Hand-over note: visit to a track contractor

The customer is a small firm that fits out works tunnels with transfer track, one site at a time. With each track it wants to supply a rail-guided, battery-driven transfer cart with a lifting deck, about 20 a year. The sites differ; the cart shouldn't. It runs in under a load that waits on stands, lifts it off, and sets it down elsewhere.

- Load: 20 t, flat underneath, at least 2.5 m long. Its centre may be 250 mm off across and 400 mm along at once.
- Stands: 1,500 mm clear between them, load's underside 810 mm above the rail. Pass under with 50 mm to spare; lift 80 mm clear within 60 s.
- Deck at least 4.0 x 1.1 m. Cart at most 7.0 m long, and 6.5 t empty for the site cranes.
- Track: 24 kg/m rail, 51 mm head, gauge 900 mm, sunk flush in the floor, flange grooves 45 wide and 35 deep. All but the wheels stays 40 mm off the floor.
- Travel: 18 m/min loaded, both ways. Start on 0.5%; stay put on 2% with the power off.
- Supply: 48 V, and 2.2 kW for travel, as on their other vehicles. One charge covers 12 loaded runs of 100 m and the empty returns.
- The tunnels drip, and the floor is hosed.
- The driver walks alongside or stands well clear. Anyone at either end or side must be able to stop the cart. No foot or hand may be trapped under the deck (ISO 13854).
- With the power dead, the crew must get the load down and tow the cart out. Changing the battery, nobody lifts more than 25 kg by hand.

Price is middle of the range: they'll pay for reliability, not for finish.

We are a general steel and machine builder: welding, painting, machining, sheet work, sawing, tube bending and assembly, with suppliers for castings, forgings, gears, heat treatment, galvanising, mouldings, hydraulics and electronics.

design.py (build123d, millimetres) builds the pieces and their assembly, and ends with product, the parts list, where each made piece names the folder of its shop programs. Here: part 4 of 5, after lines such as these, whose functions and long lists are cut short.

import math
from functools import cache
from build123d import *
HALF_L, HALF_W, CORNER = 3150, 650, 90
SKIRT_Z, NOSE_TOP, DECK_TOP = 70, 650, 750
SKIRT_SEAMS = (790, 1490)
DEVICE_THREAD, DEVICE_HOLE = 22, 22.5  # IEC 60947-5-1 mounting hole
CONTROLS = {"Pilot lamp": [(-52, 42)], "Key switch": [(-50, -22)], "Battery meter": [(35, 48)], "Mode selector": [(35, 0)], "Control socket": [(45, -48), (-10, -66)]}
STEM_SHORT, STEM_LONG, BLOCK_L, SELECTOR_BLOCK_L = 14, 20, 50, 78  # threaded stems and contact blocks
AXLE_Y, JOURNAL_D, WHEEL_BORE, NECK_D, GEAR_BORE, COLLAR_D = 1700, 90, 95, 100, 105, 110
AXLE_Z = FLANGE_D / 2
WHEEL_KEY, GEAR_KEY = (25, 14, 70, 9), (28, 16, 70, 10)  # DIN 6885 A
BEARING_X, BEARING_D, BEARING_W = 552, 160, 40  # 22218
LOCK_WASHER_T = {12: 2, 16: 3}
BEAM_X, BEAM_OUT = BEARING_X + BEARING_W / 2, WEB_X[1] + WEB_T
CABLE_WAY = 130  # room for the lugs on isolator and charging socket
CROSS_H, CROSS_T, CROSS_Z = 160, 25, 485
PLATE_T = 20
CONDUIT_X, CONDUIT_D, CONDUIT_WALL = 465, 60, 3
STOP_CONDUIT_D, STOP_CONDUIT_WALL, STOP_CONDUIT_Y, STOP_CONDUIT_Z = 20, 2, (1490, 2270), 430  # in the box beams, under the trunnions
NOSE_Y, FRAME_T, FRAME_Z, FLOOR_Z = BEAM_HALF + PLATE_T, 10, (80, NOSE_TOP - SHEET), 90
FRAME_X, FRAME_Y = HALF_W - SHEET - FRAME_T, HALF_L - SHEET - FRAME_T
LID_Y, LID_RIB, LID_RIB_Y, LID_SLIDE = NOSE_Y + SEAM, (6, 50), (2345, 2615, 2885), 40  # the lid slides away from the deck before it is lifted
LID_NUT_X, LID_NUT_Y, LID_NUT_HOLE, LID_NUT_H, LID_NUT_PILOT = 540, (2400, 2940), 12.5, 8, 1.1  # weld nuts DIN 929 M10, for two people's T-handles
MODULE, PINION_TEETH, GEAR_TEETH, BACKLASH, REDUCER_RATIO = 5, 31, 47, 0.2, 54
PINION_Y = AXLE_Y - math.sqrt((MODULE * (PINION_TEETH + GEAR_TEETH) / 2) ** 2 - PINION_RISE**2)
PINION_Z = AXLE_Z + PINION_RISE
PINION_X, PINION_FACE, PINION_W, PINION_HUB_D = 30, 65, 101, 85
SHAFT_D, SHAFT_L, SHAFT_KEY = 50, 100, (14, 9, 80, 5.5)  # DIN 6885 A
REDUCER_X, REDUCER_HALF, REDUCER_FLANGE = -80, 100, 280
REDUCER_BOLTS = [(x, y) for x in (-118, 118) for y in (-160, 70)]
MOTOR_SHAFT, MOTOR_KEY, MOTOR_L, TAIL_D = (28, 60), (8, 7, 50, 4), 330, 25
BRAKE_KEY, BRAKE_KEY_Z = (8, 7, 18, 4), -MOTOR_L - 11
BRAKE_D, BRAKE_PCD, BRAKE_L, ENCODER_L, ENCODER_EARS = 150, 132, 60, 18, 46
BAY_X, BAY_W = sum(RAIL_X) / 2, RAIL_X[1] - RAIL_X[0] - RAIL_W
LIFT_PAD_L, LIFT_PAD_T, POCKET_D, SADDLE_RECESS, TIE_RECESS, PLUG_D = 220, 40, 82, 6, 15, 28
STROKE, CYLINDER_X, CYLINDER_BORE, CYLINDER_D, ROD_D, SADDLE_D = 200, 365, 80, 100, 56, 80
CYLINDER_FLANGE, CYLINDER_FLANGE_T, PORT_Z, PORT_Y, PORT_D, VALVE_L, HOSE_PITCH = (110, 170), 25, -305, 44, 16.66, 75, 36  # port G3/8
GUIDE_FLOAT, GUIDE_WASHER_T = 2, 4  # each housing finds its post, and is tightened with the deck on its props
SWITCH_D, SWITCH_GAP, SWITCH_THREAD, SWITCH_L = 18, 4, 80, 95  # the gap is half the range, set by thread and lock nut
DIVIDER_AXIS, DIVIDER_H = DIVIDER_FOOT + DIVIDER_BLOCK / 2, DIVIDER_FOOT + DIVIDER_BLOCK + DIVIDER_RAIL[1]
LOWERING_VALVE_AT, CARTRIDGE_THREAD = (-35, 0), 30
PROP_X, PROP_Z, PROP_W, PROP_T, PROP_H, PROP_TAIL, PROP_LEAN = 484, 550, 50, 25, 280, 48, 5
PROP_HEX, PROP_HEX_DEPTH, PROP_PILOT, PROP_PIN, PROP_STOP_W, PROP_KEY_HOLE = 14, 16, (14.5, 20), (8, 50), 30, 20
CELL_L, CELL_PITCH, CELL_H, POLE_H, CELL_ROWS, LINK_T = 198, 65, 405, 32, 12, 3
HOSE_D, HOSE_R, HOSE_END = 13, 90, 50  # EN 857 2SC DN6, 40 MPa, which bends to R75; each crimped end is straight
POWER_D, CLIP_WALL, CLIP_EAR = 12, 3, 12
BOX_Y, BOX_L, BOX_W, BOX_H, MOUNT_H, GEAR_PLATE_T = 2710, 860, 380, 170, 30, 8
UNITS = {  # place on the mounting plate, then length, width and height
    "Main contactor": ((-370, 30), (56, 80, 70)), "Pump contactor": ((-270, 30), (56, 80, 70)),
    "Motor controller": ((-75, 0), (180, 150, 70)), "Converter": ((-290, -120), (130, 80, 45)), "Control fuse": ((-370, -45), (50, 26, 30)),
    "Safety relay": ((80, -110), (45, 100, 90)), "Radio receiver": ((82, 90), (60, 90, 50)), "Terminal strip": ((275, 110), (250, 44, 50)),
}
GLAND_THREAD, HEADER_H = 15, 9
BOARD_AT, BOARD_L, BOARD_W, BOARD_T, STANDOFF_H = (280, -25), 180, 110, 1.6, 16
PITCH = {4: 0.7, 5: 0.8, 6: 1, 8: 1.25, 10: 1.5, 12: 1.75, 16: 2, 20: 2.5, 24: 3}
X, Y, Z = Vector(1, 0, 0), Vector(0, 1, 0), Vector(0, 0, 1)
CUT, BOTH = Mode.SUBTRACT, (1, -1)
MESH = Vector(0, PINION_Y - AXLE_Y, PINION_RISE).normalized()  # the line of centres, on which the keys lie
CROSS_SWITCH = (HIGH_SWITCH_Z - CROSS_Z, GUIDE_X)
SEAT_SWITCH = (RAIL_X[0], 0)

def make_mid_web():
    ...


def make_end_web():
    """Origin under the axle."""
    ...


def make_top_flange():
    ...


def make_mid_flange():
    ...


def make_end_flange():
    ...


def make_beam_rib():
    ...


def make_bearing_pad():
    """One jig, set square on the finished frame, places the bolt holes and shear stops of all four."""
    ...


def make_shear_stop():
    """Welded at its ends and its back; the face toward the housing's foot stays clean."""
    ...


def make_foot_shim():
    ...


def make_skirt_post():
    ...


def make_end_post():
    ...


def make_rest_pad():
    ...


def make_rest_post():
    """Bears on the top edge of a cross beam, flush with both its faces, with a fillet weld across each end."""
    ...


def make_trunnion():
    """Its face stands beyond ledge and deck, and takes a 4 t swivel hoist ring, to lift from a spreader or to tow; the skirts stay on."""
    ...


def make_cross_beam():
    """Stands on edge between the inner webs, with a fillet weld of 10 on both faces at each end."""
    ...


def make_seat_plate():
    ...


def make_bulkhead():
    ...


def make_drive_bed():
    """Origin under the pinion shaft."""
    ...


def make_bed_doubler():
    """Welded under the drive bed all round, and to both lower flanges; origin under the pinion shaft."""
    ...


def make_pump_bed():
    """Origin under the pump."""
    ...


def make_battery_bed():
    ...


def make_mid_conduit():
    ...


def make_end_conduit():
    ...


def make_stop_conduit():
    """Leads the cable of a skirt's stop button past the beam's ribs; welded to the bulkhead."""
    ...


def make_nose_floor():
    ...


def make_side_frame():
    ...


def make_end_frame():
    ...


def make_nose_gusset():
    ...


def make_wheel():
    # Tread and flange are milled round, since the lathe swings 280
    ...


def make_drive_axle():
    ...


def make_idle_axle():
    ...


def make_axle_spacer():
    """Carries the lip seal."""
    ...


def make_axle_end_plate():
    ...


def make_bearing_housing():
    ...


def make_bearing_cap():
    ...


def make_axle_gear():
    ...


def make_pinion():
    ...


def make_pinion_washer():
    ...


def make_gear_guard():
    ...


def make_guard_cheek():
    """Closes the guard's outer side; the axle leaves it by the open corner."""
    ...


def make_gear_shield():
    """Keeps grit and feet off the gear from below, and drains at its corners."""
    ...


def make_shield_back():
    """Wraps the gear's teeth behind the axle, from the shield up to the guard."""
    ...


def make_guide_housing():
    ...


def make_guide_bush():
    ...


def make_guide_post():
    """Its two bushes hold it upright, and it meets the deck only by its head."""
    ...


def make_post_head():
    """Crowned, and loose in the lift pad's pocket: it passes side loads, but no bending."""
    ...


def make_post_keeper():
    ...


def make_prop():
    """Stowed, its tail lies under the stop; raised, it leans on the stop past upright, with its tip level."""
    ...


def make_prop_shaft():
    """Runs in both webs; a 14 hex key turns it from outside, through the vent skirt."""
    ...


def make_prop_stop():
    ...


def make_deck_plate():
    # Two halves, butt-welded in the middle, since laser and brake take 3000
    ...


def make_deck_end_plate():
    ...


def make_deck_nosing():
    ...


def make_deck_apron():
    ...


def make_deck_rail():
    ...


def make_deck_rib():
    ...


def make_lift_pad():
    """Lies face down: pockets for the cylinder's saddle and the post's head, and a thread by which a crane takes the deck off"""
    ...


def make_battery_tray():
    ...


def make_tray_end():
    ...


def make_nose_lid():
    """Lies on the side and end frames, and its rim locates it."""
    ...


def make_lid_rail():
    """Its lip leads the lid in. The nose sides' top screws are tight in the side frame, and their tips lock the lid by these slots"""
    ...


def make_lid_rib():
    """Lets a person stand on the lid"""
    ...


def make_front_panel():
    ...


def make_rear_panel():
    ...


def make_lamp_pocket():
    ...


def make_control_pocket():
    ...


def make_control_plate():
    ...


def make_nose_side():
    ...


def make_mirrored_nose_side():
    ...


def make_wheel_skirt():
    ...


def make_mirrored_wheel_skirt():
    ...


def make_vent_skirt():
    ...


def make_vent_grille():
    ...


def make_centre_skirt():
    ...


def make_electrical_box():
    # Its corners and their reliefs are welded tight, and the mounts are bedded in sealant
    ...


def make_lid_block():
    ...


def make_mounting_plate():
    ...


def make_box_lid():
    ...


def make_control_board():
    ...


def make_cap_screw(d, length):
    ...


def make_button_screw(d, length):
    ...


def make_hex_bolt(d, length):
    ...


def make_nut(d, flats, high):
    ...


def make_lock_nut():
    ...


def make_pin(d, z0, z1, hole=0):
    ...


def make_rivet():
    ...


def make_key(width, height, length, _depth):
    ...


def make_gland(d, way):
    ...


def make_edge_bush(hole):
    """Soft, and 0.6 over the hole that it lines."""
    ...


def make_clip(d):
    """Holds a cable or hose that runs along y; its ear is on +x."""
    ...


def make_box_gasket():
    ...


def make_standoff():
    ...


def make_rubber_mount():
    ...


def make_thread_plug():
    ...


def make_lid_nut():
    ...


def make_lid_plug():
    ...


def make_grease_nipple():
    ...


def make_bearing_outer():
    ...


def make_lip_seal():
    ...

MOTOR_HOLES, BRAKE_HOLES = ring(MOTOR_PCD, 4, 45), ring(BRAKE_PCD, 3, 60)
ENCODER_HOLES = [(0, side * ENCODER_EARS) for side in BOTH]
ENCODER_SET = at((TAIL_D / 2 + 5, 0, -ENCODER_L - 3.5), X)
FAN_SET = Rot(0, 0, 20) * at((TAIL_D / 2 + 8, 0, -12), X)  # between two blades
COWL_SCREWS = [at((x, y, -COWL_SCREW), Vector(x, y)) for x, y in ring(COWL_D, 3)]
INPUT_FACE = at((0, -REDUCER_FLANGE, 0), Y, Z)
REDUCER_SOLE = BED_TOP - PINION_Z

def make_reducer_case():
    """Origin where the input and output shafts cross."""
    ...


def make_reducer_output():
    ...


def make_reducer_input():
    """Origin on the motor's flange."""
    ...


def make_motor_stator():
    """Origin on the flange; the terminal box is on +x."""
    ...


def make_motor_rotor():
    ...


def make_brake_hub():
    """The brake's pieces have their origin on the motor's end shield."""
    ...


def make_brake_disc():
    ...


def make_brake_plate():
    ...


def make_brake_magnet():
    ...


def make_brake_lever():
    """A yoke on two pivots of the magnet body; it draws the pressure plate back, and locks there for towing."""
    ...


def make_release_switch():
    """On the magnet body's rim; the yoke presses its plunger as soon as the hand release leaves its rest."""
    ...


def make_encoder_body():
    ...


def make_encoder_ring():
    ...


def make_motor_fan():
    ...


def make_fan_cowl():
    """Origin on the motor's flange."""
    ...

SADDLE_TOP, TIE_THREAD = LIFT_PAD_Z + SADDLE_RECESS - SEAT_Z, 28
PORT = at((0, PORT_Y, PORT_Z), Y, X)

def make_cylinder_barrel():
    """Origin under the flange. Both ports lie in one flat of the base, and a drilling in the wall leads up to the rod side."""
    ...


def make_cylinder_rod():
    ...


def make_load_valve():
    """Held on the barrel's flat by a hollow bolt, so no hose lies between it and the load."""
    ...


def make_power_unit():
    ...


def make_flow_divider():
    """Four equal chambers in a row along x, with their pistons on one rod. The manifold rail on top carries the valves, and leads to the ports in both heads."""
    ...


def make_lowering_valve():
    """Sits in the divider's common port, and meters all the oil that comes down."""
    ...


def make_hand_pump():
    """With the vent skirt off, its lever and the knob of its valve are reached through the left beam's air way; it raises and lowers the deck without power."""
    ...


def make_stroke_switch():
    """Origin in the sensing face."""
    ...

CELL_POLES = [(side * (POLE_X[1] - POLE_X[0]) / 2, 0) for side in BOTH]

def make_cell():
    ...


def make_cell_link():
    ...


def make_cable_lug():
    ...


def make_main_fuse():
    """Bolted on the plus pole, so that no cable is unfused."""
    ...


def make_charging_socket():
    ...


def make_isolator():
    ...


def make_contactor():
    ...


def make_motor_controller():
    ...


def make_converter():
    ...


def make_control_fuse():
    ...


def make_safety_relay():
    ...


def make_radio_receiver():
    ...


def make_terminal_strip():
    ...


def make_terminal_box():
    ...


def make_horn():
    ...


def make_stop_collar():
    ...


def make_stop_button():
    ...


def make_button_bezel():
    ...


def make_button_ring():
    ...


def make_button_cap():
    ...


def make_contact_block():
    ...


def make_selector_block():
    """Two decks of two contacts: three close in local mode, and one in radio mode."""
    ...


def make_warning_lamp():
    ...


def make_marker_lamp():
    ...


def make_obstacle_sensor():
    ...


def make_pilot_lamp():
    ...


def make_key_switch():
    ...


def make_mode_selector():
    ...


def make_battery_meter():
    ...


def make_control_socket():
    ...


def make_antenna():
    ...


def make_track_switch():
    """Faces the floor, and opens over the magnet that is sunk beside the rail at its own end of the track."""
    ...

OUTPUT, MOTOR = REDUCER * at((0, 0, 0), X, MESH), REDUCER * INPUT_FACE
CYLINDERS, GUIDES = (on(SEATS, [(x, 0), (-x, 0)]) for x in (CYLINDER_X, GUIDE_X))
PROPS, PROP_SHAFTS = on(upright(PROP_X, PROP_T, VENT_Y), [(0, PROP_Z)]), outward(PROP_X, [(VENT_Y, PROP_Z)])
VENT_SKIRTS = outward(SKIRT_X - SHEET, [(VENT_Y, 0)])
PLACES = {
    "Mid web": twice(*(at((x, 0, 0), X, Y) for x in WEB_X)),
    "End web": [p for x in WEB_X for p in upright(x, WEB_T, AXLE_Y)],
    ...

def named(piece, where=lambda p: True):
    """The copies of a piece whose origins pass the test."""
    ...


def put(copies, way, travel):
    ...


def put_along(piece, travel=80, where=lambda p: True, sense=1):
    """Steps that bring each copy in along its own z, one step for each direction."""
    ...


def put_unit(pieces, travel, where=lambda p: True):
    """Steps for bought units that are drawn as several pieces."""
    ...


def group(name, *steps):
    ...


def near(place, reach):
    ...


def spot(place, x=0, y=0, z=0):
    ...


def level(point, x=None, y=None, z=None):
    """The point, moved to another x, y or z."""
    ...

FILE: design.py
def drive_steps():
    return [group("motor", {"put": ["Motor stator-1", "Motor rotor-1"]}, *put_along("Motor key", 30), *put_along("Brake key", 30), put("Brake hub", -Y, 130), put("Brake disc", -Y, 130),
                  put(["Brake magnet-1", "Brake plate-1", "Brake lever-1", "Release switch-1"], -Y, 130), put("Brake screw", -Y, 130), put(["Encoder body-1", "Encoder ring-1"], -Y, 80), put("Encoder screw", -Y, 80),
                  *put_along("Encoder set screw", 100), put("Motor fan", -Y, 60), *put_along("Fan set screw", 100), put("Fan cowl", -Y, 180), *put_along("Cowl screw", 30)),
            group("gearmotor", {"put": ["Reducer case-1", "Reducer input-1", "Reducer output-1"]}, *put_along("Pinion key", 150), put("Pinion", X, 120),
                  put("Pinion washer", X, 30), put("Pinion lock washer", X, 30), put("Pinion bolt", X, 60), put("@motor", -Y, 100),
                  *({"put": [name], "path": [(0, -40, 0), tuple(level(bolt.position - MOTOR.position, y=0))]} for name, bolt in zip(named("Motor bolt"), PLACES["Motor bolt"]))),
            group("shield", {"put": ["Gear shield-1"]}, put("Shield back", Y, 100)), put("@shield", -Z, 300), put("Shield screw", Y, 30),
            {"put": ["@gearmotor"], "path": [tuple(MESH * 39), (0, -60, 0), (0, 0, 600)]}, put("Reducer dowel", -Z, 80), put("Reducer bolt", -Z, 80),
            group("guard", {"put": ["Gear guard-1"]}, put("Guard cheek", X, 30)), {"put": ["@guard"], "path": [(0, 0, 25), (0, -300, 0), (0, 0, 600)]}, put("Guard screw", Z, 60)]


def lift_steps():
    guides = [step for k, guide in enumerate(GUIDES, 1) for step in (
        group(f"guide {k}", {"put": [f"Guide housing-{k}"]}, *put_along("Guide bush", 60, near(guide, 100), -1), *put_along("Guide nipple", 50, near(guide, 100))), put(f"@guide {k}", Z, 200))]
    switches = [group(f"switch {k}", {"put": [f"Stroke switch-{k}"]}, put(f"Switch nut-{k}", Plane(place).z_dir, 60)) for k, place in enumerate(PLACES["Stroke switch"], 1)]
    ways = [[(0, 0, -260), (0, end * 300, 0), (0, 0, 700)] for end in (-1, 1)] + [[(0, -end * 150, 0), (0, 0, 600)] for end in (-1, 1)]
    return [*guides, put("Guide washer", Z, 100), put("Guide screw", Z, 100), *put_unit(("Cylinder barrel", "Cylinder rod"), 450), put("Cylinder bolt", Z, 100), *put_along("Load valve", 40),
            *switches, *({"put": [f"@switch {k}"], "path": way} for k, way in enumerate(ways, 1)),
            {"put": ["Hand pump-1"], "path": [(0, 0, 30), (150, 0, 0), (0, 0, 600)]}, put(["Power unit-1", "Flow divider-1"], Z, 600), put("Pump screw", Z, 60), put("Lowering valve", Z, 60)]


def prop_steps():
    steps = []
    for k, shaft in enumerate(PROP_SHAFTS, 1):
        inward = -Plane(shaft).z_dir
        steps += [group(f"prop {k}", {"put": [f"Prop shaft-{k}"]}, put(f"Prop-{k}", inward, 50)), {"put": [f"@prop {k}"], "path": [tuple(inward * 150), (0, 0, 300)]}]
    return steps + put_along("Prop pin", 60)


def clip_steps():
    """The clips go in sideways under the conduits."""
    return [{"put": named(piece, lambda p: p.X * side > 0), "path": [(0, 0, 40), (-side * 120, 0, 0), (0, 0, 600)]} for piece in ("Hose clip", "Cable clip", "Clip screw") for side in BOTH]


def battery_steps():
    return [group("tray", {"put": ["Battery tray-1"]}, *put_along("Tray end", 50)), put("@tray", Z, 600), put("Tray screw", Z, 600), put("Cell", Z, 600),
            *(put(piece, Z, 80) for piece in ("Cell link", "Cable lug", "Main fuse", "Pole bolt"))]


def electrical_steps():
    return [group("box", {"put": ["Electrical box-1"]}, put("Lid block", Z, 40), put("Mounting plate", Z, 200), put("Standoff", Z, 200),
                  *(step for piece in ("Power gland", "Power gland nut", "Signal gland", "Signal gland nut") for step in put_along(piece, 30)),
                  put([f"{name}-1" for name in UNITS], Z, 200), put("Gear screw", Z, 200), put("Control board", Z, 200), put("Board screw", Z, 200)),
            put(named("Rubber mount") + ["Horn-1"], Z, 600), put("@box", Z, 600), put("Mount screw", Z, 200),
            group("box lid", {"put": ["Box lid-1"]}, put("Box gasket", -Z, 50)), put("@box lid", Z, 400), put("Box lid screw", Z, 30),
            *put_along("Terminal box", 100), *put_along("Unit screw", 40), *put_along("Track switch", 50), *put_along("Track switch nut", 50)]


def deck_steps():
    """The deck is welded upside down on its plates."""
    posts = [step for k in range(1, len(GUIDES) + 1) for step in (group(f"post {k}", {"put": [f"Guide post-{k}"]}, put(f"Post stud-{k}", Z, 60), put(f"Post head-{k}", Z, 60)),
                                                                put(f"@post {k}", -Z, 120))]
    return [group("deck", {"put": named("Deck rail")[:-1]}, put(["Deck plate-1", *named("Deck end plate")], Z, 100), put("Deck plate-2", Z, 100), put(named("Deck rail")[-1], -Z, 150), put("Deck rib", -Z, 150), put("Lift pad", -Z, 150),
                  put("Deck apron", -Z, 150), *put_along("Deck nosing", 50), *posts, put("Post keeper", -Z, 420), put("Keeper screw", -Z, 80)),
            put("@deck", Z, 500), put("Tie screw", Z, 80), put("Deck plug", Z, 20)]


def device_steps(here):
    return [*put_unit(("Stop collar", "Stop button"), 60, here), *put_unit(("Button bezel", "Button ring", "Button cap"), 60, here),
            *(step for piece in ("Warning lamp", "Marker lamp", "Obstacle sensor", "Antenna", *CONTROLS, "Panel nut", "Antenna nut") for step in put_along(piece, 80, here)),
            *put_along("Contact block", 30, here, -1), *put_along("Selector block", 30, here, -1)]


def cover_steps():
    steps = []
    for k, end in enumerate((-1, 1), 1):
        panel = lambda p: p.Y * end > HALF_L - 100
        steps += [group(f"lid {k}", {"put": [f"Nose lid-{k}"]}, *(put(named(piece, lambda p: p.Y * end > 0), -Z, 100) for piece in ("Lid nut", "Lid rib", "Lid rail"))),
                  {"put": [f"@lid {k}"], "path": [(0, end * LID_SLIDE, 0), (0, 0, 250)]},
                  group(f"panel {k}", {"put": named("Front panel", panel) + named("Rear panel", panel)}, put(named("Lamp pocket", panel) + named("Control pocket", panel), -Y * end, 60),
                        *put_along("Control plate", 80, panel), *device_steps(panel)), put(f"@panel {k}", Y * end, 150)]
        for side in BOTH:
            corner = lambda p: p.X * side > FRAME_X and p.Y * end > SKIRT_SEAMS[1]
            steps += [group(f"side {side} {end}", {"put": named("Nose side", corner) + named("Mirrored nose side", corner)}, *device_steps(corner)), put(f"@side {side} {end}", X * side, 150)]
    for k, skirt in enumerate(VENT_SKIRTS, 1):
        way = Plane(skirt).z_dir
        steps += [group(f"vent {k}", {"put": [f"Vent skirt-{k}"]}, put(f"Vent grille-{k}", -way, 30), *put_along("Grille rivet", 30, near(skirt, 600)),
                        *put_unit(("Stop collar", "Stop button"), 60, near(skirt, 600)), *put_along("Contact block", 30, near(skirt, 600), -1)), put(f"@vent {k}", way, 60)]
    for side, unit in zip(BOTH, ("Charging socket", "Isolator")):
        mine = lambda p: p.X * side > 0
        steps += [group(f"skirt {side}", {"put": named("Centre skirt", mine)}, put(unit, X * side, 80), *put_along("Socket screw", 30, mine), *put_along("Socket nut", 30, mine)),
                  put(f"@skirt {side}", X * side, 100)]
    return [*steps, *put_along("Wheel skirt", 60, sense=-1), *put_along("Mirrored wheel skirt", 60, sense=-1),
            *(step for piece in ("Cover screw", "Lid screw", "Lid plug", "Trunnion plug") for step in put_along(piece, 80))]


# ---------------------------------------------------------------- Parts list
S235, S355, S420, C45, ALLOY, SHAFTING, BRONZE = "mild steel S235", "structural steel S355", "structural steel S420", "steel C45", "alloy steel 42CrMo4", "hardened shaft steel", "phosphor bronze"
YELLOW, BLUE, DARK, BOX_GREY = "#f0c808 paint", "#2f6fb0 paint", "#2a2a2c paint", "#c9ccce paint"


def made(material, finish, *pieces):
    return {piece: {"folder": piece.lower().replace(" ", "_"), "material": material, "finish": finish} for piece in pieces}


def bought(name, finish, material, grams, *threads):
    return {"bought": name, "finish": finish, "material": material, "grams": grams, **({"threads": list(threads)} if threads else {})}


def thread(male, d, pitch, z0, z1, place=Pos()):
    return {"male": male, "d": d, "pitch": pitch, "from": tuple(spot(place, z=z0)), "to": tuple(spot(place, z=z1))}


def tapped(d, z0, z1, places):
    return [thread(False, d, PITCH[d], z0, z1, p if isinstance(p, Location) else Pos(*p)) for p in places]


def stem(length):
    return thread(True, DEVICE_THREAD, 1.5, 0, -length)


BEARING, SEAL = "spherical roller bearing 22218 E, 90 x 160 x 40", "radial lip seal 110 x 130 x 12"
GEARBOX, DC_MOTOR = "three-stage bevel-helical reducer, foot-mounted, i = 54, 1500 N m", "permanent-magnet DC motor 48 V 2.2 kW 1500 rpm, IEC 100 B5, IP56"
SPRING_BRAKE = "spring-applied brake 25 N m, 24 V 30 W, with lockable hand release, long handle and a release switch of two positive-opening contacts"
PULSES, RAM = "hollow-shaft encoder 25 mm, 1024 pulses, 24 V", "double-acting hydraulic cylinder 80/56 x 200, 31.5 MPa, front flange, floating swivel saddle M16, built-in stroke transducer 24 V, 0.5 to 10 V"
E_STOP, SQUARE_BUTTON = "emergency stop head 50 mm, twist release, 22 mm", "square illuminated push button 60 mm, 24 V"
STANDARD = {  # socket cap screws are of grade 12.9; a screw with no lock washer or lock nut is set in threadlocker
    "ISO7380 M8x12": ("Cover screw", "Unit screw", "Clip screw", "Shield screw"), "ISO7380 M8x20": ("Mount screw",), "ISO7380 M8x30": ("Lid screw",), "ISO7380 M6x12": ("Box lid screw",),
    "ISO7380 M5x16": ("Socket screw",), "ISO7380 M5x10": ("Cowl screw",), "ISO7040 M5": ("Socket nut",),
    "ISO4762 M20x65": ("Housing bolt",), "ISO4762 M16x40": ("Tie screw",), "ISO4762 M8x20": ("Keeper screw",), "ISO4762 M12x40": ("Cylinder bolt",), "ISO4762 M12x30": ("Motor bolt",), "ISO4762 M10x40": ("Guide screw",),
    "ISO4762 M10x25": ("Pump screw",), "ISO4762 M10x20": ("Guard screw", "Tray screw"), "ISO4762 M8x25": ("Cap screw",), "ISO4762 M6x70": ("Brake screw",),
    "ISO4762 M5x10": ("Gear screw",), "ISO4762 M4x10": ("Encoder screw",), "ISO4762 M4x8": ("Board screw",), "ISO4017 M16x40": ("Reducer bolt", "Pinion bolt"), "ISO4017 M12x30": ("Axle bolt",),
    "ISO4026 M4x5": ("Encoder set screw",), "ISO4026 M6x8": ("Fan set screw",), "ISO2338 12x40": ("Reducer dowel",), "ROD M20x45": ("Post stud",), "RIVET 4x5": ("Grille rivet",),
    "ISO4035 M20x1.5": ("Power gland nut",), "ISO4035 M16x1.5": ("Signal gland nut",),
}
PIECES = {
    **made(S355, YELLOW, "Mid web", "End web", "Top flange", "Mid flange", "End flange", "Beam rib", "Bearing pad", "Rest pad", "Trunnion", "Cross beam", "Seat plate", "Bulkhead",
           "Drive bed", "Pump bed", "Battery bed", "Deck rib", "Deck apron", "Lift pad", "Bed doubler", "Shear stop", "Rest post", "Prop", "Prop shaft", "Prop stop"),
    **made(S235, YELLOW, "Skirt post", "End post", "Mid conduit", "End conduit", "Stop conduit", "Nose floor", "Side frame", "End frame", "Nose gusset", "Deck plate", "Deck end plate",
           "Deck nosing", "Nose lid", "Lid rail", "Lid rib", "Front panel", "Rear panel", "Lamp pocket", "Control pocket", "Nose side", "Mirrored nose side", "Wheel skirt", "Mirrored wheel skirt",
           "Vent skirt", "Centre skirt", "Gear guard", "Guard cheek", "Gear shield", "Shield back"),
    **made(S235, DARK, "Vent grille", "Control plate", "Battery tray", "Tray end"),
    **made(S235, BOX_GREY, "Electrical box", "Lid block", "Box lid"), **made(S235, "zinc steel", "Mounting plate", "Foot shim", "Post keeper"),
    **made(S420, YELLOW, "Deck rail"), **made(S355, BLUE, "Bearing housing"), **made(C45, BLUE, "Bearing cap", "Guide housing"),
    **made(C45, "steel", "Axle spacer", "Axle end plate", "Pinion washer", "Post head"),
    **made(ALLOY, "steel", "Wheel", "Axle gear", "Pinion", "Drive axle", "Idle axle"), **made(SHAFTING, "steel", "Guide post"),
    **made(BRONZE, "bronze", "Guide bush"), **made("FR4", "green plastic", "Control board"),
    **{piece: {"bought": name} for name, pieces in STANDARD.items() for piece in pieces},
    "Wheel key": bought("parallel key DIN 6885 A 25x14x70", "steel", "steel", 178),
    "Gear key": bought("parallel key DIN 6885 A 28x16x70", "steel", "steel", 225),
    "Pinion key": bought("parallel key DIN 6885 A 14x9x80", "steel", "steel", 76),
    "Motor key": bought("parallel key DIN 6885 A 8x7x50", "steel", "steel", 21),
    "Brake key": bought("parallel key DIN 6885 A 8x7x18", "steel", "steel", 7),
    "Axle lock washer": bought("wedge-lock washer pair DIN 25201 M12", "zinc steel", "steel", 2.3),
    "Pinion lock washer": bought("wedge-lock washer pair DIN 25201 M16", "zinc steel", "steel", 6.5),
    "Guide washer": bought("heavy washer DIN 7349 M10, 25 x 4", "zinc steel", "steel", 12.7),
    "Prop pin": bought("spring pin ISO 8752 8x50", "steel", "steel", 12),
    "Trunnion plug": bought("flush screw plug M24, hexagon socket", "#f0c808 plastic", "PA6", 6, thread(True, 24, PITCH[24], 0, -14)),
    "Lid nut": bought("hexagon weld nut DIN 929 M10", YELLOW, "steel", 10, thread(False, 10, PITCH[10], -LID_NUT_PILOT, LID_NUT_H)),
    "Lid plug": bought("flush screw plug M10, hexagon socket", "#f0c808 plastic", "PA6", 1, thread(True, 10, PITCH[10], LID_NUT_PILOT, -LID_NUT_H)),
    "Deck plug": bought("flush push-in plug for a hole of 28", "#f0c808 plastic", "TPE", 4),
    "Switch nut": bought("lock nut M18x1, 24 across flats", "nickel", "brass", 8, thread(False, 18, 1, 0, 4)),
    "Standoff": bought("hexagon spacer M4 x 16, stud and socket", "nickel", "brass", 5, thread(True, 4, 0.7, 0, -6), thread(False, 4, 0.7, STANDOFF_H, STANDOFF_H - 10)),
    "Pole bolt": bought("pole bolt M10x20 with insulated head and locking patch", "black plastic", "steel", 25, thread(True, 10, 1.5, 0, -20)),
    "Hose clip": bought("rubber-lined clip DIN 3016, 13 x 20", "zinc steel", "steel", 19),
    "Cable clip": bought("rubber-lined clip DIN 3016, 12 x 20", "zinc steel", "steel", 18),
    "Box gasket": bought("self-adhesive EPDM foam strip 10 x 5, butted to a frame", "black rubber", "foam", 18),
    "Bearing inner": bought(BEARING, "steel", "steel", 1100),
    "Bearing outer": bought(BEARING, "steel", "steel", 2300),
    "Lip seal": bought(SEAL, "black rubber", "rubber NBR", 90),
    **dict.fromkeys(("Grease nipple", "Guide nipple"), bought("grease nipple DIN 71412 A M8x1", "zinc steel", "steel", 6, thread(True, 8, 1, 0, -6))),
    "Reducer case": bought(GEARBOX, BLUE, "cast iron", 50000, *tapped(12, 0, 20, [INPUT_FACE * Pos(*p) for p in MOTOR_HOLES]), *tapped(16, REDUCER_SOLE, REDUCER_SOLE + 26, REDUCER_BOLTS)),
    "Reducer output": bought(GEARBOX, "steel", "steel", 14000, *tapped(16, PINION_X + SHAFT_L - REDUCER_X, PINION_X + SHAFT_L - REDUCER_X - 36, [Pos()])),
    "Reducer input": bought(GEARBOX, "steel", "steel", 2000),
    "Motor stator": bought(DC_MOTOR, "#4a5560 paint", "cast iron", 32000, *tapped(6, -MOTOR_L, 14 - MOTOR_L, BRAKE_HOLES), *tapped(5, 0, -12, COWL_SCREWS)),
    "Motor rotor": bought(DC_MOTOR, "copper", "steel", 13000),
    "Brake hub": bought("toothed brake hub, bore 25", "steel", "steel", 160),
    "Brake disc": bought("brake friction disc 115", "brown plastic", "friction lining", 250),
    "Brake plate": bought(SPRING_BRAKE, "zinc steel", "steel", 1100),
    "Brake magnet": bought(SPRING_BRAKE, "zinc steel", "steel", 4500, *tapped(4, -BRAKE_L, 12 - BRAKE_L, ENCODER_HOLES)),
    "Brake lever": bought(SPRING_BRAKE, "zinc steel", "steel", 400),
    "Release switch": bought(SPRING_BRAKE, "black plastic", "PBT-GF30", 25),
    "Encoder body": bought(PULSES, "aluminium", "aluminium", 160),
    "Encoder ring": bought(PULSES, "steel", "steel", 100, *tapped(4, 0.5, -5, [ENCODER_SET])),
    "Motor fan": bought("cast motor fan 180, bore 25", "aluminium", "aluminium", 300, *tapped(6, 1.5, -8, [FAN_SET])),
    "Fan cowl": bought("motor fan cowl, frame 100, long", "#4a5560 paint", "steel", 1450),
    "Cylinder barrel": bought(RAM, "#303438 paint", "steel", 12000, thread(False, PORT_D, 1.337, 0, -15, PORT)),
    "Cylinder rod": bought(RAM, "chrome", "steel", 9700, *tapped(16, SADDLE_TOP, SADDLE_TOP - TIE_THREAD, [Pos()])),
    "Load valve": bought("double counterbalance valve, banjo G3/8, vented so that back pressure doesn't count, set to 30 MPa, pilot ratio 10, free flow in", "zinc steel", "steel", 1300,
                         thread(True, PORT_D, 1.337, 0, -12)),
    "Power unit": bought("hydraulic power unit 48 V 2 kW, 6 L/min, relief 15 MPa, 9 L tank, open-centre 4/3 valve 24 V 20 W, 3 L/min and 5 MPa to lower, shuttle valves for a hand pump in both lines",
                         "#303438 paint", "steel", 35000),
    "Flow divider": bought("four-chamber piston flow divider (synchronising cylinder) 125/40 x 105, 31.5 MPa, with a rod-side gallery, and for each chamber a relief of 28 MPa, "
                           "a make-up check, a filling valve and a one-way bleed that opens at the home stop", "#303438 paint", "steel", 105000,
                           thread(False, 20, 1.5, DIVIDER_H, DIVIDER_H - CARTRIDGE_THREAD - 2, Pos(*LOWERING_VALVE_AT))),
    "Lowering valve": bought("balanced brake valve cartridge M20x1.5, opens at a pilot of 3.5 MPa whatever the load, free flow in", "zinc steel", "steel", 180, thread(True, 20, 1.5, 0, -CARTRIDGE_THREAD)),
    "Hand pump": bought("double-acting hydraulic hand pump 20 cm3 with 4/3 hand valve, relief 15 MPa to raise and 5 MPa to lower, loose lever 600", "#303438 paint", "cast iron", 4600),
    "Stroke switch": bought("inductive proximity sensor M18x1, 8 mm, 24 V", "nickel", "brass", 90, thread(True, 18, 1, 0, SWITCH_THREAD)),
    "Cell": bought("valve-regulated lead-acid gel cell 2 V 210 Ah, 198 x 65 x 405", "#3c8a48 plastic", "PP", 13000, *tapped(10, CELL_H + POLE_H, CELL_H + POLE_H - 22, CELL_POLES)),
    "Cell link": bought("insulated cell connector 75 mm2, pitch 65", "black rubber", "copper", 55),
    "Cable lug": bought("cable lug 35 mm2 M10 with insulating boot", "black rubber", "copper", 35),
    "Main fuse": bought("fuse 160 A 80 V DC in a covered holder for a battery pole", "black plastic", "bakelite", 250),
    "Isolator": bought("battery isolator switch 48 V with a 125 A overload trip that its handle resets, panel mount", "red plastic", "PA6-GF30", 350),
    "Charging socket": bought("charging socket 48 V 160 A, keyed, with cap and a two-pole pilot contact that the plug opens", "black plastic", "PA6-GF30", 300),
    "Main contactor": bought("contactor 200 A 48 V, coil 24 V", "black plastic", "PBT-GF30", 850),
    "Pump contactor": bought("contactor 200 A 48 V, coil 24 V", "black plastic", "PBT-GF30", 850),
    "Motor controller": bought("four-quadrant DC traction controller 48 V 200 A, encoder input, two limit inputs", "aluminium", "aluminium", 2700),
    "Converter": bought("DC-DC converter 48 V to 24 V 240 W", "aluminium", "aluminium", 700),
    "Control fuse": bought("blade fuse 10 A 80 V DC in holder", "black plastic", "PA6", 40),
    "Safety relay": bought("safety relay 24 V, two channels", "yellow plastic", "PC", 300),
    "Radio receiver": bought("radio remote receiver 24 V, six functions, two safety stop relays, two antenna jacks", "orange plastic", "ABS", 350),
    "Terminal strip": bought("terminal strip, 25 four-deck terminals on DIN rail", "grey plastic", "PA6", 700),
    "Terminal box": bought("terminal box, sixteen M12 sockets, IP67", "grey plastic", "PBT-GF30", 1400),
    "Horn": bought("warning horn 24 V 10 W", "black plastic", "ABS", 350),
    "Antenna": bought("puck antenna 433 MHz", "black plastic", "ABS", 90, stem(STEM_LONG)),
    "Antenna nut": bought("panel nut M22x1.5", "nickel", "brass", 18, thread(False, DEVICE_THREAD, 1.5, 0, 6)),
    "Track switch": bought("magnetic limit switch, range 80 mm, latching, normally closed, 24 V", "black plastic", "PBT-GF30", 80, stem(STEM_LONG)),
    "Track switch nut": bought("panel nut M22x1.5", "nickel", "brass", 18, thread(False, DEVICE_THREAD, 1.5, 0, 6)),
    "Panel nut": bought("panel nut M22x1.5", "nickel", "brass", 18, thread(False, DEVICE_THREAD, 1.5, 0, 6)),
    "Rubber mount": bought("vibration mount 40 x 30, M8 stud and socket", "black rubber", "rubber NR", 75, thread(True, 8, 1.25, 0, -FRAME_T), thread(False, 8, 1.25, MOUNT_H, MOUNT_H - 12)),
    "Conduit bush": bought("push-in grommet for a hole of 54", "black rubber", "rubber EPDM", 14),
    "Web bush": bought("push-in grommet for a hole of 130", "black rubber", "rubber EPDM", 35),
    "Stop bush": bought("push-in grommet for a hole of 16", "black rubber", "rubber EPDM", 4),
    "Power gland": bought("cable gland M20x1.5, IP68", "nickel", "brass", 40, thread(True, 20, 1.5, 0, -GLAND_THREAD)),
    "Signal gland": bought("cable gland M16x1.5, IP68", "nickel", "brass", 28, thread(True, 16, 1.5, 0, -GLAND_THREAD)),
    "Stop collar": bought(E_STOP, "chrome", "zinc", 60, stem(STEM_SHORT)),
    "Stop button": bought(E_STOP, "#f0483c plastic", "PC", 25),
    "Button bezel": bought(SQUARE_BUTTON, "black plastic", "PA6", 35, stem(STEM_SHORT)),
    "Button ring": bought(SQUARE_BUTTON, "aluminium", "aluminium", 12),
    "Button cap": bought(SQUARE_BUTTON, "#f0604c plastic", "PC", 7),
    "Contact block": bought("contact block, two contacts 24 V 6 A, with mounting ring", "grey plastic", "PA6", 45, thread(False, DEVICE_THREAD, 1.5, 0, -13)),
    "Selector block": bought("contact block, four contacts 24 V 6 A in two decks, with mounting ring", "grey plastic", "PA6", 70, thread(False, DEVICE_THREAD, 1.5, 0, -13)),
    "Warning lamp": bought("amber LED warning lamp 124 square, 24 V 6 W", "#e8860c plastic", "PC", 380, stem(STEM_LONG)),
    "Marker lamp": bought("LED side marker lamp 24 V 1 W", "#f8dc30 plastic", "PC", 45, stem(STEM_LONG)),
    "Obstacle sensor": bought("ultrasonic obstacle sensor 0.3 to 3 m, 24 V", "#6a5a40 plastic", "PBT-GF30", 60, stem(STEM_LONG)),
    "Pilot lamp": bought("green LED pilot lamp 24 V 0.5 W", "#a8f0cc plastic", "PC", 30, stem(STEM_LONG)),
    "Key switch": bought("key switch head, 22 mm", "chrome", "zinc", 70, stem(STEM_SHORT)),
    "Mode selector": bought("three-position selector head, 22 mm", "grey plastic", "PA6", 30, stem(STEM_SHORT)),
    "Battery meter": bought("battery meter 48 V", "white plastic", "ABS", 45, stem(STEM_LONG)),
    "Control socket": bought("keyed pendant and service socket, 10 poles, with a cap that bridges the stop poles", "white plastic", "PA6", 40, stem(STEM_LONG)),
}
PIECES["Seat plate"]["threads"] = [thread(False, 18, 1, 0, PLATE_T, Pos(*SEAT_SWITCH))]
PIECES["Cross beam"]["threads"] = [thread(False, 18, 1, 0, CROSS_T, Pos(*CROSS_SWITCH))]


if __name__ == "__main__":
    assembly = Compound(children=[
        *[place * make_mid_web() for place in PLACES["Mid web"]],  # Mid web
        *[place * make_end_web() for place in PLACES["End web"]],  # End web
        *[place * make_top_flange() for place in PLACES["Top flange"]],  # Top flange
        *[place * make_mid_flange() for place in PLACES["Mid flange"]],  # Mid flange
        *[place * make_end_flange() for place in PLACES["End flange"]],  # End flange
        *[place * make_beam_rib() for place in PLACES["Beam rib"]],  # Beam rib
        *[place * make_bearing_pad() for place in PLACES["Bearing pad"]],  # Bearing pad
        *[place * make_shear_stop() for place in PLACES["Shear stop"]],  # Shear stop
        *[place * make_foot_shim() for place in PLACES["Foot shim"]],  # Foot shim
        *[place * make_skirt_post() for place in PLACES["Skirt post"]],  # Skirt post
        *[place * make_end_post() for place in PLACES["End post"]],  # End post

        *[place * make_rest_pad() for place in PLACES["Rest pad"]],  # Rest pad
        *[place * make_rest_post() for place in PLACES["Rest post"]],  # Rest post
        *[place * make_trunnion() for place in PLACES["Trunnion"]],  # Trunnion
        *[place * make_thread_plug() for place in PLACES["Trunnion plug"]],  # Trunnion plug
        *[place * make_prop() for place in PLACES["Prop"]],  # Prop
        *[place * make_prop_shaft() for place in PLACES["Prop shaft"]],  # Prop shaft
        *[place * make_pin(PROP_PIN[0], -PROP_PIN[1] / 2, PROP_PIN[1] / 2, 5) for place in PLACES["Prop pin"]],  # Prop pin
        *[place * make_prop_stop() for place in PLACES["Prop stop"]],  # Prop stop
        *[place * make_cross_beam() for place in PLACES["Cross beam"]],  # Cross beam
        *[place * make_seat_plate() for place in PLACES["Seat plate"]],  # Seat plate
        *[place * make_bulkhead() for place in PLACES["Bulkhead"]],  # Bulkhead
        *[place * make_drive_bed() for place in PLACES["Drive bed"]],  # Drive bed
        *[place * make_bed_doubler() for place in PLACES["Bed doubler"]],  # Bed doubler
        *[place * make_pump_bed() for place in PLACES["Pump bed"]],  # Pump bed
        *[place * make_battery_bed() for place in PLACES["Battery bed"]],  # Battery bed
        *[place * make_mid_conduit() for place in PLACES["Mid conduit"]],  # Mid conduit
        *[place * make_end_conduit() for place in PLACES["End conduit"]],  # End conduit
        *[place * make_stop_conduit() for place in PLACES["Stop conduit"]],  # Stop conduit
        *[place * make_edge_bush(CONDUIT_D - 2 * CONDUIT_WALL) for place in PLACES["Conduit bush"]],  # Conduit bush
        *[place * make_edge_bush(CABLE_WAY) for place in PLACES["Web bush"]],  # Web bush
        *[place * make_edge_bush(STOP_CONDUIT_D - 2 * STOP_CONDUIT_WALL) for place in PLACES["Stop bush"]],  # Stop bush
        *[place * make_nose_floor() for place in PLACES["Nose floor"]],  # Nose floor
        *[place * make_side_frame() for place in PLACES["Side frame"]],  # Side frame
        *[place * make_end_frame() for place in PLACES["End frame"]],  # End frame
        *[place * make_nose_gusset() for place in PLACES["Nose gusset"]],  # Nose gusset
        *[place * make_drive_axle() for place in PLACES["Drive axle"]],  # Drive axle
        *[place * make_idle_axle() for place in PLACES["Idle axle"]],  # Idle axle
        *[place * make_wheel() for place in PLACES["Wheel"]],  # Wheel
        *[place * make_key(*WHEEL_KEY) for place in PLACES["Wheel key"]],  # Wheel key
        *[place * make_key(*GEAR_KEY) for place in PLACES["Gear key"]],  # Gear key
        *[place * make_axle_gear() for place in PLACES["Axle gear"]],  # Axle gear
        *[place * make_axle_spacer() for place in PLACES["Axle spacer"]],  # Axle spacer
        *[place * make_pin(112, 0, BEARING_W, JOURNAL_D) for place in PLACES["Bearing inner"]],  # Bearing inner
        *[place * make_bearing_outer() for place in PLACES["Bearing outer"]],  # Bearing outer
        *[place * make_axle_end_plate() for place in PLACES["Axle end plate"]],  # Axle end plate
        *[place * make_pin(19.5, 0, LOCK_WASHER_T[12], 13) for place in PLACES["Axle lock washer"]],  # Axle lock washer
        *[place * make_hex_bolt(12, 30) for place in PLACES["Axle bolt"]],  # Axle bolt
        *[place * make_bearing_housing() for place in PLACES["Bearing housing"]],  # Bearing housing
        *[place * make_lip_seal() for place in PLACES["Lip seal"]],  # Lip seal
        *[place * make_bearing_cap() for place in PLACES["Bearing cap"]],  # Bearing cap
        *[place * make_cap_screw(8, 25) for place in PLACES["Cap screw"]],  # Cap screw
        *[place * make_grease_nipple() for place in PLACES["Grease nipple"]],  # Grease nipple
        *[place * make_cap_screw(20, 65) for place in PLACES["Housing bolt"]],  # Housing bolt
        *[place * make_reducer_case() for place in PLACES["Reducer case"]],  # Reducer case
        *[place * make_reducer_output() for place in PLACES["Reducer output"]],  # Reducer output
        *[place * make_reducer_input() for place in PLACES["Reducer input"]],  # Reducer input
        *[place * make_hex_bolt(16, 40) for place in PLACES["Reducer bolt"]],  # Reducer bolt
        *[place * make_pin(12, 0, 40) for place in PLACES["Reducer dowel"]],  # Reducer dowel
        *[place * make_key(*SHAFT_KEY) for place in PLACES["Pinion key"]],  # Pinion key
        *[place * make_pinion() for place in PLACES["Pinion"]],  # Pinion
        *[place * make_pinion_washer() for place in PLACES["Pinion washer"]],  # Pinion washer
        *[place * make_pin(25.4, 0, LOCK_WASHER_T[16], 17) for place in PLACES["Pinion lock washer"]],  # Pinion lock washer
        *[place * make_hex_bolt(16, 40) for place in PLACES["Pinion bolt"]],  # Pinion bolt
        *[place * make_motor_stator() for place in PLACES["Motor stator"]],  # Motor stator
        *[place * make_motor_rotor() for place in PLACES["Motor rotor"]],  # Motor rotor
        *[place * make_key(*MOTOR_KEY) for place in PLACES["Motor key"]],  # Motor key
        *[place * make_cap_screw(12, 30) for place in PLACES["Motor bolt"]],  # Motor bolt
        *[place * make_key(*BRAKE_KEY) for place in PLACES["Brake key"]],  # Brake key
        *[place * make_brake_hub() for place in PLACES["Brake hub"]],  # Brake hub
        *[place * make_brake_disc() for place in PLACES["Brake disc"]],  # Brake disc
        *[place * make_brake_plate() for place in PLACES["Brake plate"]],  # Brake plate
        *[place * make_brake_magnet() for place in PLACES["Brake magnet"]],  # Brake magnet
        *[place * make_brake_lever() for place in PLACES["Brake lever"]],  # Brake lever
        *[place * make_release_switch() for place in PLACES["Release switch"]],  # Release switch
        *[place * make_cap_screw(6, 70) for place in PLACES["Brake screw"]],  # Brake screw
        *[place * make_encoder_body() for place in PLACES["Encoder body"]],  # Encoder body
        *[place * make_encoder_ring() for place in PLACES["Encoder ring"]],  # Encoder ring
        *[place * make_pin(4, -5, 0) for place in PLACES["Encoder set screw"]],  # Encoder set screw
        *[place * make_cap_screw(4, 10) for place in PLACES["Encoder screw"]],  # Encoder screw
        *[place * make_motor_fan() for place in PLACES["Motor fan"]],  # Motor fan
        *[place * make_pin(6, -8, 0) for place in PLACES["Fan set screw"]],  # Fan set screw
        *[place * make_fan_cowl() for place in PLACES["Fan cowl"]],  # Fan cowl
        *[place * make_button_screw(5, 10) for place in PLACES["Cowl screw"]],  # Cowl screw
        *[place * make_gear_guard() for place in PLACES["Gear guard"]],  # Gear guard
        *[place * make_guard_cheek() for place in PLACES["Guard cheek"]],  # Guard cheek
        *[place * make_gear_shield() for place in PLACES["Gear shield"]],  # Gear shield
        *[place * make_shield_back() for place in PLACES["Shield back"]],  # Shield back
        *[place * make_button_screw(8, 12) for place in PLACES["Shield screw"]],  # Shield screw
        *[place * make_cap_screw(10, 20) for place in PLACES["Guard screw"]],  # Guard screw
        *[place * make_guide_housing() for place in PLACES["Guide housing"]],  # Guide housing
        *[place * make_guide_bush() for place in PLACES["Guide bush"]],  # Guide bush
        *[place * make_grease_nipple() for place in PLACES["Guide nipple"]],  # Guide nipple
        *[place * make_pin(25, 0, GUIDE_WASHER_T, 10.5) for place in PLACES["Guide washer"]],  # Guide washer
        *[place * make_cap_screw(10, 40) for place in PLACES["Guide screw"]],  # Guide screw
        *[place * make_cylinder_barrel() for place in PLACES["Cylinder barrel"]],  # Cylinder barrel
        *[place * make_cylinder_rod() for place in PLACES["Cylinder rod"]],  # Cylinder rod
        *[place * make_cap_screw(12, 40) for place in PLACES["Cylinder bolt"]],  # Cylinder bolt
        *[place * make_load_valve() for place in PLACES["Load valve"]],  # Load valve
        *[place * make_power_unit() for place in PLACES["Power unit"]],  # Power unit
        *[place * make_flow_divider() for place in PLACES["Flow divider"]],  # Flow divider
        *[place * make_lowering_valve() for place in PLACES["Lowering valve"]],  # Lowering valve
        *[place * make_hand_pump() for place in PLACES["Hand pump"]],  # Hand pump
        *[place * make_cap_screw(10, 25) for place in PLACES["Pump screw"]],  # Pump screw
        *[place * make_stroke_switch() for place in PLACES["Stroke switch"]],  # Stroke switch
        *[place * make_nut(18, 24, 4) for place in PLACES["Switch nut"]],  # Switch nut
        *[place * make_clip(HOSE_D) for place in PLACES["Hose clip"]],  # Hose clip
        *[place * make_clip(POWER_D) for place in PLACES["Cable clip"]],  # Cable clip
        *[place * make_button_screw(8, 12) for place in PLACES["Clip screw"]],  # Clip screw
        *[place * make_deck_plate() for place in PLACES["Deck plate"]],  # Deck plate
        *[place * make_deck_end_plate() for place in PLACES["Deck end plate"]],  # Deck end plate
        *[place * make_deck_nosing() for place in PLACES["Deck nosing"]],  # Deck nosing
        *[place * make_deck_apron() for place in PLACES["Deck apron"]],  # Deck apron
        *[place * make_deck_rail() for place in PLACES["Deck rail"]],  # Deck rail
        *[place * make_deck_rib() for place in PLACES["Deck rib"]],  # Deck rib
        *[place * make_lift_pad() for place in PLACES["Lift pad"]],  # Lift pad
        *[place * make_guide_post() for place in PLACES["Guide post"]],  # Guide post
        *[place * make_pin(20, -45, 0) for place in PLACES["Post stud"]],  # Post stud
        *[place * make_post_head() for place in PLACES["Post head"]],  # Post head
        *[place * make_post_keeper() for place in PLACES["Post keeper"]],  # Post keeper
        *[place * make_cap_screw(8, 20) for place in PLACES["Keeper screw"]],  # Keeper screw
        *[place * make_cap_screw(16, 40) for place in PLACES["Tie screw"]],  # Tie screw
        *[place * make_pin(PLUG_D + 0.6, 0, 8) for place in PLACES["Deck plug"]],  # Deck plug
        *[place * make_battery_tray() for place in PLACES["Battery tray"]],  # Battery tray
        *[place * make_tray_end() for place in PLACES["Tray end"]],  # Tray end
        *[place * make_cap_screw(10, 20) for place in PLACES["Tray screw"]],  # Tray screw
        *[place * make_cell() for place in PLACES["Cell"]],  # Cell
        *[place * make_cell_link() for place in PLACES["Cell link"]],  # Cell link
        *[place * make_cable_lug() for place in PLACES["Cable lug"]],  # Cable lug
        *[place * make_hex_bolt(10, 20) for place in PLACES["Pole bolt"]],  # Pole bolt
        *[place * make_main_fuse() for place in PLACES["Main fuse"]],  # Main fuse
        *[place * make_horn() for place in PLACES["Horn"]],  # Horn
        *[place * make_terminal_box() for place in PLACES["Terminal box"]],  # Terminal box
        *[place * make_button_screw(8, 12) for place in PLACES["Unit screw"]],  # Unit screw
        *[place * make_antenna() for place in PLACES["Antenna"]],  # Antenna
        *[place * make_nut(DEVICE_THREAD, 30, 6) for place in PLACES["Antenna nut"]],  # Antenna nut
        *[place * make_track_switch() for place in PLACES["Track switch"]],  # Track switch
        *[place * make_nut(DEVICE_THREAD, 30, 6) for place in PLACES["Track switch nut"]],  # Track switch nut
        *[place * make_rubber_mount() for place in PLACES["Rubber mount"]],  # Rubber mount
        *[place * make_button_screw(8, 20) for place in PLACES["Mount screw"]],  # Mount screw
        *[place * make_electrical_box() for place in PLACES["Electrical box"]],  # Electrical box
        *[place * make_lid_block() for place in PLACES["Lid block"]],  # Lid block
        *[place * make_mounting_plate() for place in PLACES["Mounting plate"]],  # Mounting plate
        *[place * make_box_lid() for place in PLACES["Box lid"]],  # Box lid
        *[place * make_box_gasket() for place in PLACES["Box gasket"]],  # Box gasket
        *[place * make_button_screw(6, 12) for place in PLACES["Box lid screw"]],  # Box lid screw
        *[place * make_contactor() for place in PLACES["Main contactor"]],  # Main contactor
        *[place * make_contactor() for place in PLACES["Pump contactor"]],  # Pump contactor
        *[place * make_motor_controller() for place in PLACES["Motor controller"]],  # Motor controller
        *[place * make_converter() for place in PLACES["Converter"]],  # Converter
        *[place * make_control_fuse() for place in PLACES["Control fuse"]],  # Control fuse
        *[place * make_safety_relay() for place in PLACES["Safety relay"]],  # Safety relay
        *[place * make_radio_receiver() for place in PLACES["Radio receiver"]],  # Radio receiver
        *[place * make_terminal_strip() for place in PLACES["Terminal strip"]],  # Terminal strip
        *[place * make_cap_screw(5, 10) for place in PLACES["Gear screw"]],  # Gear screw
        *[place * make_standoff() for place in PLACES["Standoff"]],  # Standoff
        *[place * make_control_board() for place in PLACES["Control board"]],  # Control board
        *[place * make_cap_screw(4, 8) for place in PLACES["Board screw"]],  # Board screw
        *[place * make_gland(20, 12.6) for place in PLACES["Power gland"]],  # Power gland
        *[place * make_nut(20, 30, 10) for place in PLACES["Power gland nut"]],  # Power gland nut
        *[place * make_gland(16, 8.6) for place in PLACES["Signal gland"]],  # Signal gland
        *[place * make_nut(16, 24, 8) for place in PLACES["Signal gland nut"]],  # Signal gland nut
        *[place * make_nose_lid() for place in PLACES["Nose lid"]],  # Nose lid
        *[place * make_lid_nut() for place in PLACES["Lid nut"]],  # Lid nut
        *[place * make_lid_plug() for place in PLACES["Lid plug"]],  # Lid plug
        *[place * make_lid_rail() for place in PLACES["Lid rail"]],  # Lid rail
        *[place * make_lid_rib() for place in PLACES["Lid rib"]],  # Lid rib
        *[place * make_front_panel() for place in PLACES["Front panel"]],  # Front panel
        *[place * make_rear_panel() for place in PLACES["Rear panel"]],  # Rear panel
        *[place * make_lamp_pocket() for place in PLACES["Lamp pocket"]],  # Lamp pocket
        *[place * make_control_pocket() for place in PLACES["Control pocket"]],  # Control pocket
        *[place * make_control_plate() for place in PLACES["Control plate"]],  # Control plate
        *[place * make_nose_side() for place in PLACES["Nose side"]],  # Nose side
        *[place * make_mirrored_nose_side() for place in PLACES["Mirrored nose side"]],  # Mirrored nose side
        *[place * make_wheel_skirt() for place in PLACES["Wheel skirt"]],  # Wheel skirt
        *[place * make_mirrored_wheel_skirt() for place in PLACES["Mirrored wheel skirt"]],  # Mirrored wheel skirt
        *[place * make_vent_skirt() for place in PLACES["Vent skirt"]],  # Vent skirt
        *[place * make_vent_grille() for place in PLACES["Vent grille"]],  # Vent grille
        *[place * make_rivet() for place in PLACES["Grille rivet"]],  # Grille rivet
        *[place * make_centre_skirt() for place in PLACES["Centre skirt"]],  # Centre skirt
        *[place * make_button_screw(8, 12) for place in PLACES["Cover screw"]],  # Cover screw
        *[place * make_button_screw(8, 30) for place in PLACES["Lid screw"]],  # Lid screw
        *[place * make_charging_socket() for place in PLACES["Charging socket"]],  # Charging socket
        *[place * make_isolator() for place in PLACES["Isolator"]],  # Isolator
        *[place * make_button_screw(5, 16) for place in PLACES["Socket screw"]],  # Socket screw
        *[place * make_lock_nut() for place in PLACES["Socket nut"]],  # Socket nut
        *[place * make_stop_collar() for place in PLACES["Stop collar"]],  # Stop collar
        *[place * make_stop_button() for place in PLACES["Stop button"]],  # Stop button
        *[place * make_button_bezel() for place in PLACES["Button bezel"]],  # Button bezel
        *[place * make_button_ring() for place in PLACES["Button ring"]],  # Button ring
        *[place * make_button_cap() for place in PLACES["Button cap"]],  # Button cap
        *[place * make_warning_lamp() for place in PLACES["Warning lamp"]],  # Warning lamp
        *[place * make_marker_lamp() for place in PLACES["Marker lamp"]],  # Marker lamp
        *[place * make_obstacle_sensor() for place in PLACES["Obstacle sensor"]],  # Obstacle sensor
        *[place * make_pilot_lamp() for place in PLACES["Pilot lamp"]],  # Pilot lamp
        *[place * make_key_switch() for place in PLACES["Key switch"]],  # Key switch
        *[place * make_battery_meter() for place in PLACES["Battery meter"]],  # Battery meter
        *[place * make_mode_selector() for place in PLACES["Mode selector"]],  # Mode selector
        *[place * make_control_socket() for place in PLACES["Control socket"]],  # Control socket
        *[place * make_contact_block() for place in PLACES["Contact block"]],  # Contact block
        *[place * make_selector_block() for place in PLACES["Selector block"]],  # Selector block
        *[place * make_nut(DEVICE_THREAD, 30, 6) for place in PLACES["Panel nut"]],  # Panel nut
    ])

    boxes = dict(zip((name for piece in PLACES for name in named(piece)), (copy.bounding_box(optimal=False) for copy in assembly.children)))

    def joined(how, piece, *others, where=lambda p: True):
        """A join between each copy of the piece and each copy of the others that it meets."""
        meet = lambda a, b: all(p <= t + 0.5 and s <= q + 0.5 for p, q, s, t in zip(a.min, a.max, b.min, b.max))
        return [[a, b, how] for a in named(piece) for other in others for b in named(other, where) if meet(boxes[a], boxes[b])]

    def all_of(*pieces, where=lambda p: True):
        return [name for piece in pieces for name in named(piece, where)]

    WHEELSET = ("Drive axle", "Idle axle", "Wheel", "Wheel key", "Gear key", "Axle gear", "Axle spacer", "Bearing inner", "Axle end plate", "Axle lock washer", "Axle bolt")
    GEAR_RATIO = GEAR_TEETH / PINION_TEETH
    AXLE_TORQUE = round(14 * REDUCER_RATIO * GEAR_RATIO * 0.85)  # 14 N m at the motor, 85% efficient
    RAM_AREA = len(CYLINDERS) * math.pi * CYLINDER_BORE**2 / 4
    PAYLOAD = 20000
    PROP_NUMBERS, PROP_SWING = range(1, len(PROPS) + 1), 90 + PROP_LEAN
    REST = joined("stop", "Rest pad", "Deck rib")[0][:2]

    product = {
        "name": "Rail-guided battery transfer cart, 20 t, with lifting deck",
        "yearly": 20,
        "pieces": PIECES,
        "bodies": {
            "frame": named("Top flange"),
            "drive wheelset": all_of(*WHEELSET, where=lambda p: p.Y > 0),
            "idle wheelset": all_of(*WHEELSET, where=lambda p: p.Y < 0),
            "pinion shaft": all_of("Reducer output", "Pinion key", "Pinion", "Pinion washer", "Pinion lock washer", "Pinion bolt"),
            "rotor": all_of("Motor rotor", "Motor key", "Reducer input", "Brake key", "Brake hub", "Brake disc", "Encoder ring", "Encoder set screw", "Motor fan", "Fan set screw"),
            "deck": all_of("Deck plate", "Deck end plate", "Deck nosing", "Deck apron", "Deck rail", "Deck rib", "Lift pad", "Guide post", "Post stud", "Post head", "Post keeper",
                           "Keeper screw", "Cylinder rod", "Tie screw", "Deck plug"),
            **{f"prop {k}": [f"Prop-{k}", f"Prop shaft-{k}", f"Prop pin-{k}"] for k in PROP_NUMBERS},
        },
        "joins": [
            # MAG fillet and butt welds
            *joined("weld", "Mid web", "Top flange", "Mid flange", "End web", "Skirt post"),
            *joined("weld", "End web", "Top flange", "Mid flange", "End flange", "Bearing pad", "Skirt post", "End post", "Trunnion", "Bulkhead"),
            *joined("weld", "Beam rib", "Top flange"),
            *(join for piece in ("Beam rib", "Cross beam", "Drive bed", "Pump bed", "Battery bed") for join in joined("weld", piece, "Mid web", "End web", where=lambda p: abs(p.X) < BEAM_X)),
            *joined("weld", "Bed doubler", "Drive bed", "Mid flange"),
            *joined("weld", "Shear stop", "Bearing pad"),
            *joined("weld", "Rest pad", "Seat plate"),
            *joined("weld", "Rest post", "Cross beam"),
            *joined("weld", "Prop stop", "End web", "Top flange"),
            *joined("weld", "Prop", "Prop shaft"),
            *joined("weld", "Cross beam", "Seat plate", "Mid conduit", "End conduit"),
            *joined("weld", "Bulkhead", "Top flange", "Nose floor", "Side frame", "End conduit", "Stop conduit"),
            *(join for piece in ("Nose floor", "Nose gusset") for join in joined("weld", piece, "Side frame", "End frame")),
            *joined("weld", "Deck rail", "Deck plate", "Deck end plate", "Deck rib", "Deck apron"),
            [*named("Deck plate"), "weld"],
            [*named("Deck rail", lambda p: abs(p.X) < BAY_X), "weld"],
            *joined("weld", "Deck rib", "Lift pad", "Deck plate"),
            *joined("weld", "Deck nosing", "Deck end plate"),
            *joined("weld", "Tray end", "Battery tray"),
            *joined("weld", "Nose lid", "Lid rail", "Lid rib", "Lid nut"),
            *joined("weld", "Lid rail", "Lid rib"),
            *joined("weld", "Guard cheek", "Gear guard"),
            *joined("weld", "Shield back", "Gear shield"),
            *joined("weld", "Lid block", "Electrical box"),
            *joined("weld", "Lamp pocket", "Front panel", "Rear panel"),
            *joined("weld", "Control pocket", "Front panel"),
            # Wheels, gear and inner rings go on hot and shrink tight
            *(join for piece in ("Wheel", "Axle gear", "Bearing inner") for join in joined("press", piece, "Drive axle", "Idle axle")),
            *joined("press", "Lip seal", "Bearing housing"),
            *joined("press", "Conduit bush", "Mid conduit", "End conduit"),
            *joined("press", "Web bush", "Mid web"),
            *joined("press", "Stop bush", "Stop conduit"),
            *joined("press", "Guide bush", "Guide housing"),
            *joined("press", "Reducer dowel", "Drive bed"),
            *joined("press", "Prop pin", "Prop shaft"),
            *joined("press", "Deck plug", "Deck plate"),
            *joined("glue", "Box gasket", "Box lid"),
            *joined("press", "Motor rotor", "Brake hub"),
            *joined("stake", "Grille rivet", "Vent grille"),
            *joined("rests", "Cell", "Battery tray"),
            *joined("rests", "Nose lid", "Side frame", "End frame"),
        ],
        "joints": [
            {"name": "drive axle", "type": "hinge", "on": "frame", "moves": "drive wheelset", "at": (0, AXLE_Y, AXLE_Z), "axis": (1, 0, 0)},
            {"name": "idle axle", "type": "hinge", "on": "frame", "moves": "idle wheelset", "at": (0, -AXLE_Y, AXLE_Z), "axis": (1, 0, 0)},
            {"name": "pinion", "type": "hinge", "on": "frame", "moves": "pinion shaft", "at": (REDUCER_X, PINION_Y, PINION_Z), "axis": (1, 0, 0)},
            {"name": "motor", "type": "hinge", "on": "frame", "moves": "rotor", "at": tuple(MOTOR.position), "axis": (0, 1, 0)},
            {"name": "lift", "type": "slide", "on": "frame", "moves": "deck", "at": tuple(GUIDES[0].position), "axis": (0, 0, 1), "range": (0, STROKE)},
            *({"name": f"prop {k}", "type": "hinge", "on": "frame", "moves": f"prop {k}", "at": tuple(prop.position), "axis": tuple(-Plane(prop).z_dir), "range": (0, PROP_SWING),
               "after": {"lift": STROKE}, "holds_by": "hand"} for k, prop in zip(PROP_NUMBERS, PROPS)),
        ],
        "stops": [{"joint": "lift", "at": 0, "between": REST}, {"joint": "lift", "at": STROKE, "between": ["Cylinder rod-1", "Cylinder barrel-1"]},
                  *({"joint": f"prop {k}", "at": angle, "between": [f"Prop-{k}", f"Prop stop-{k}"]} for k in PROP_NUMBERS for angle in (0, PROP_SWING))],
        "couples": [
            {"follows": "pinion", "drive": "drive axle", "ratio": -GEAR_RATIO, "between": ["Pinion-1", "Axle gear-1"]},
            {"follows": "motor", "drive": "pinion", "ratio": REDUCER_RATIO, "between": ["Reducer input-1", "Reducer output-1"], "unit": True},
        ],
        "rolls": {"along": (0, -1, 0), "wheels": [["drive axle", "Wheel-1"], ["idle axle", "Wheel-3"]], "driven_by": "drive axle"},
        "drives": [
            {"joint": "drive axle", "by": ["Motor stator-1", "Motor rotor-1"], "rated": AXLE_TORQUE, "peak": 2 * AXLE_TORQUE, "speed": round(1500 * 6 / REDUCER_RATIO / GEAR_RATIO), "brake": True},
            {"joint": "lift", "by": ["Cylinder barrel-1", "Cylinder rod-1"], "rated": round(12.5 * RAM_AREA), "peak": round(14 * RAM_AREA), "speed": 5, "brake": True},
            # All four cylinders lift, at a mean of 12.5 and 14 MPa behind the divider, and the counterbalance valves are their brake
        ],
        "tools": [{"on": "Deck plate-1", "at": (0, 0, DECK_TOP), "payload_kg": PAYLOAD}],
        "carries": [{"on": all_of("Deck plate", "Deck end plate"), "newtons": round(PAYLOAD * 9.81)}],
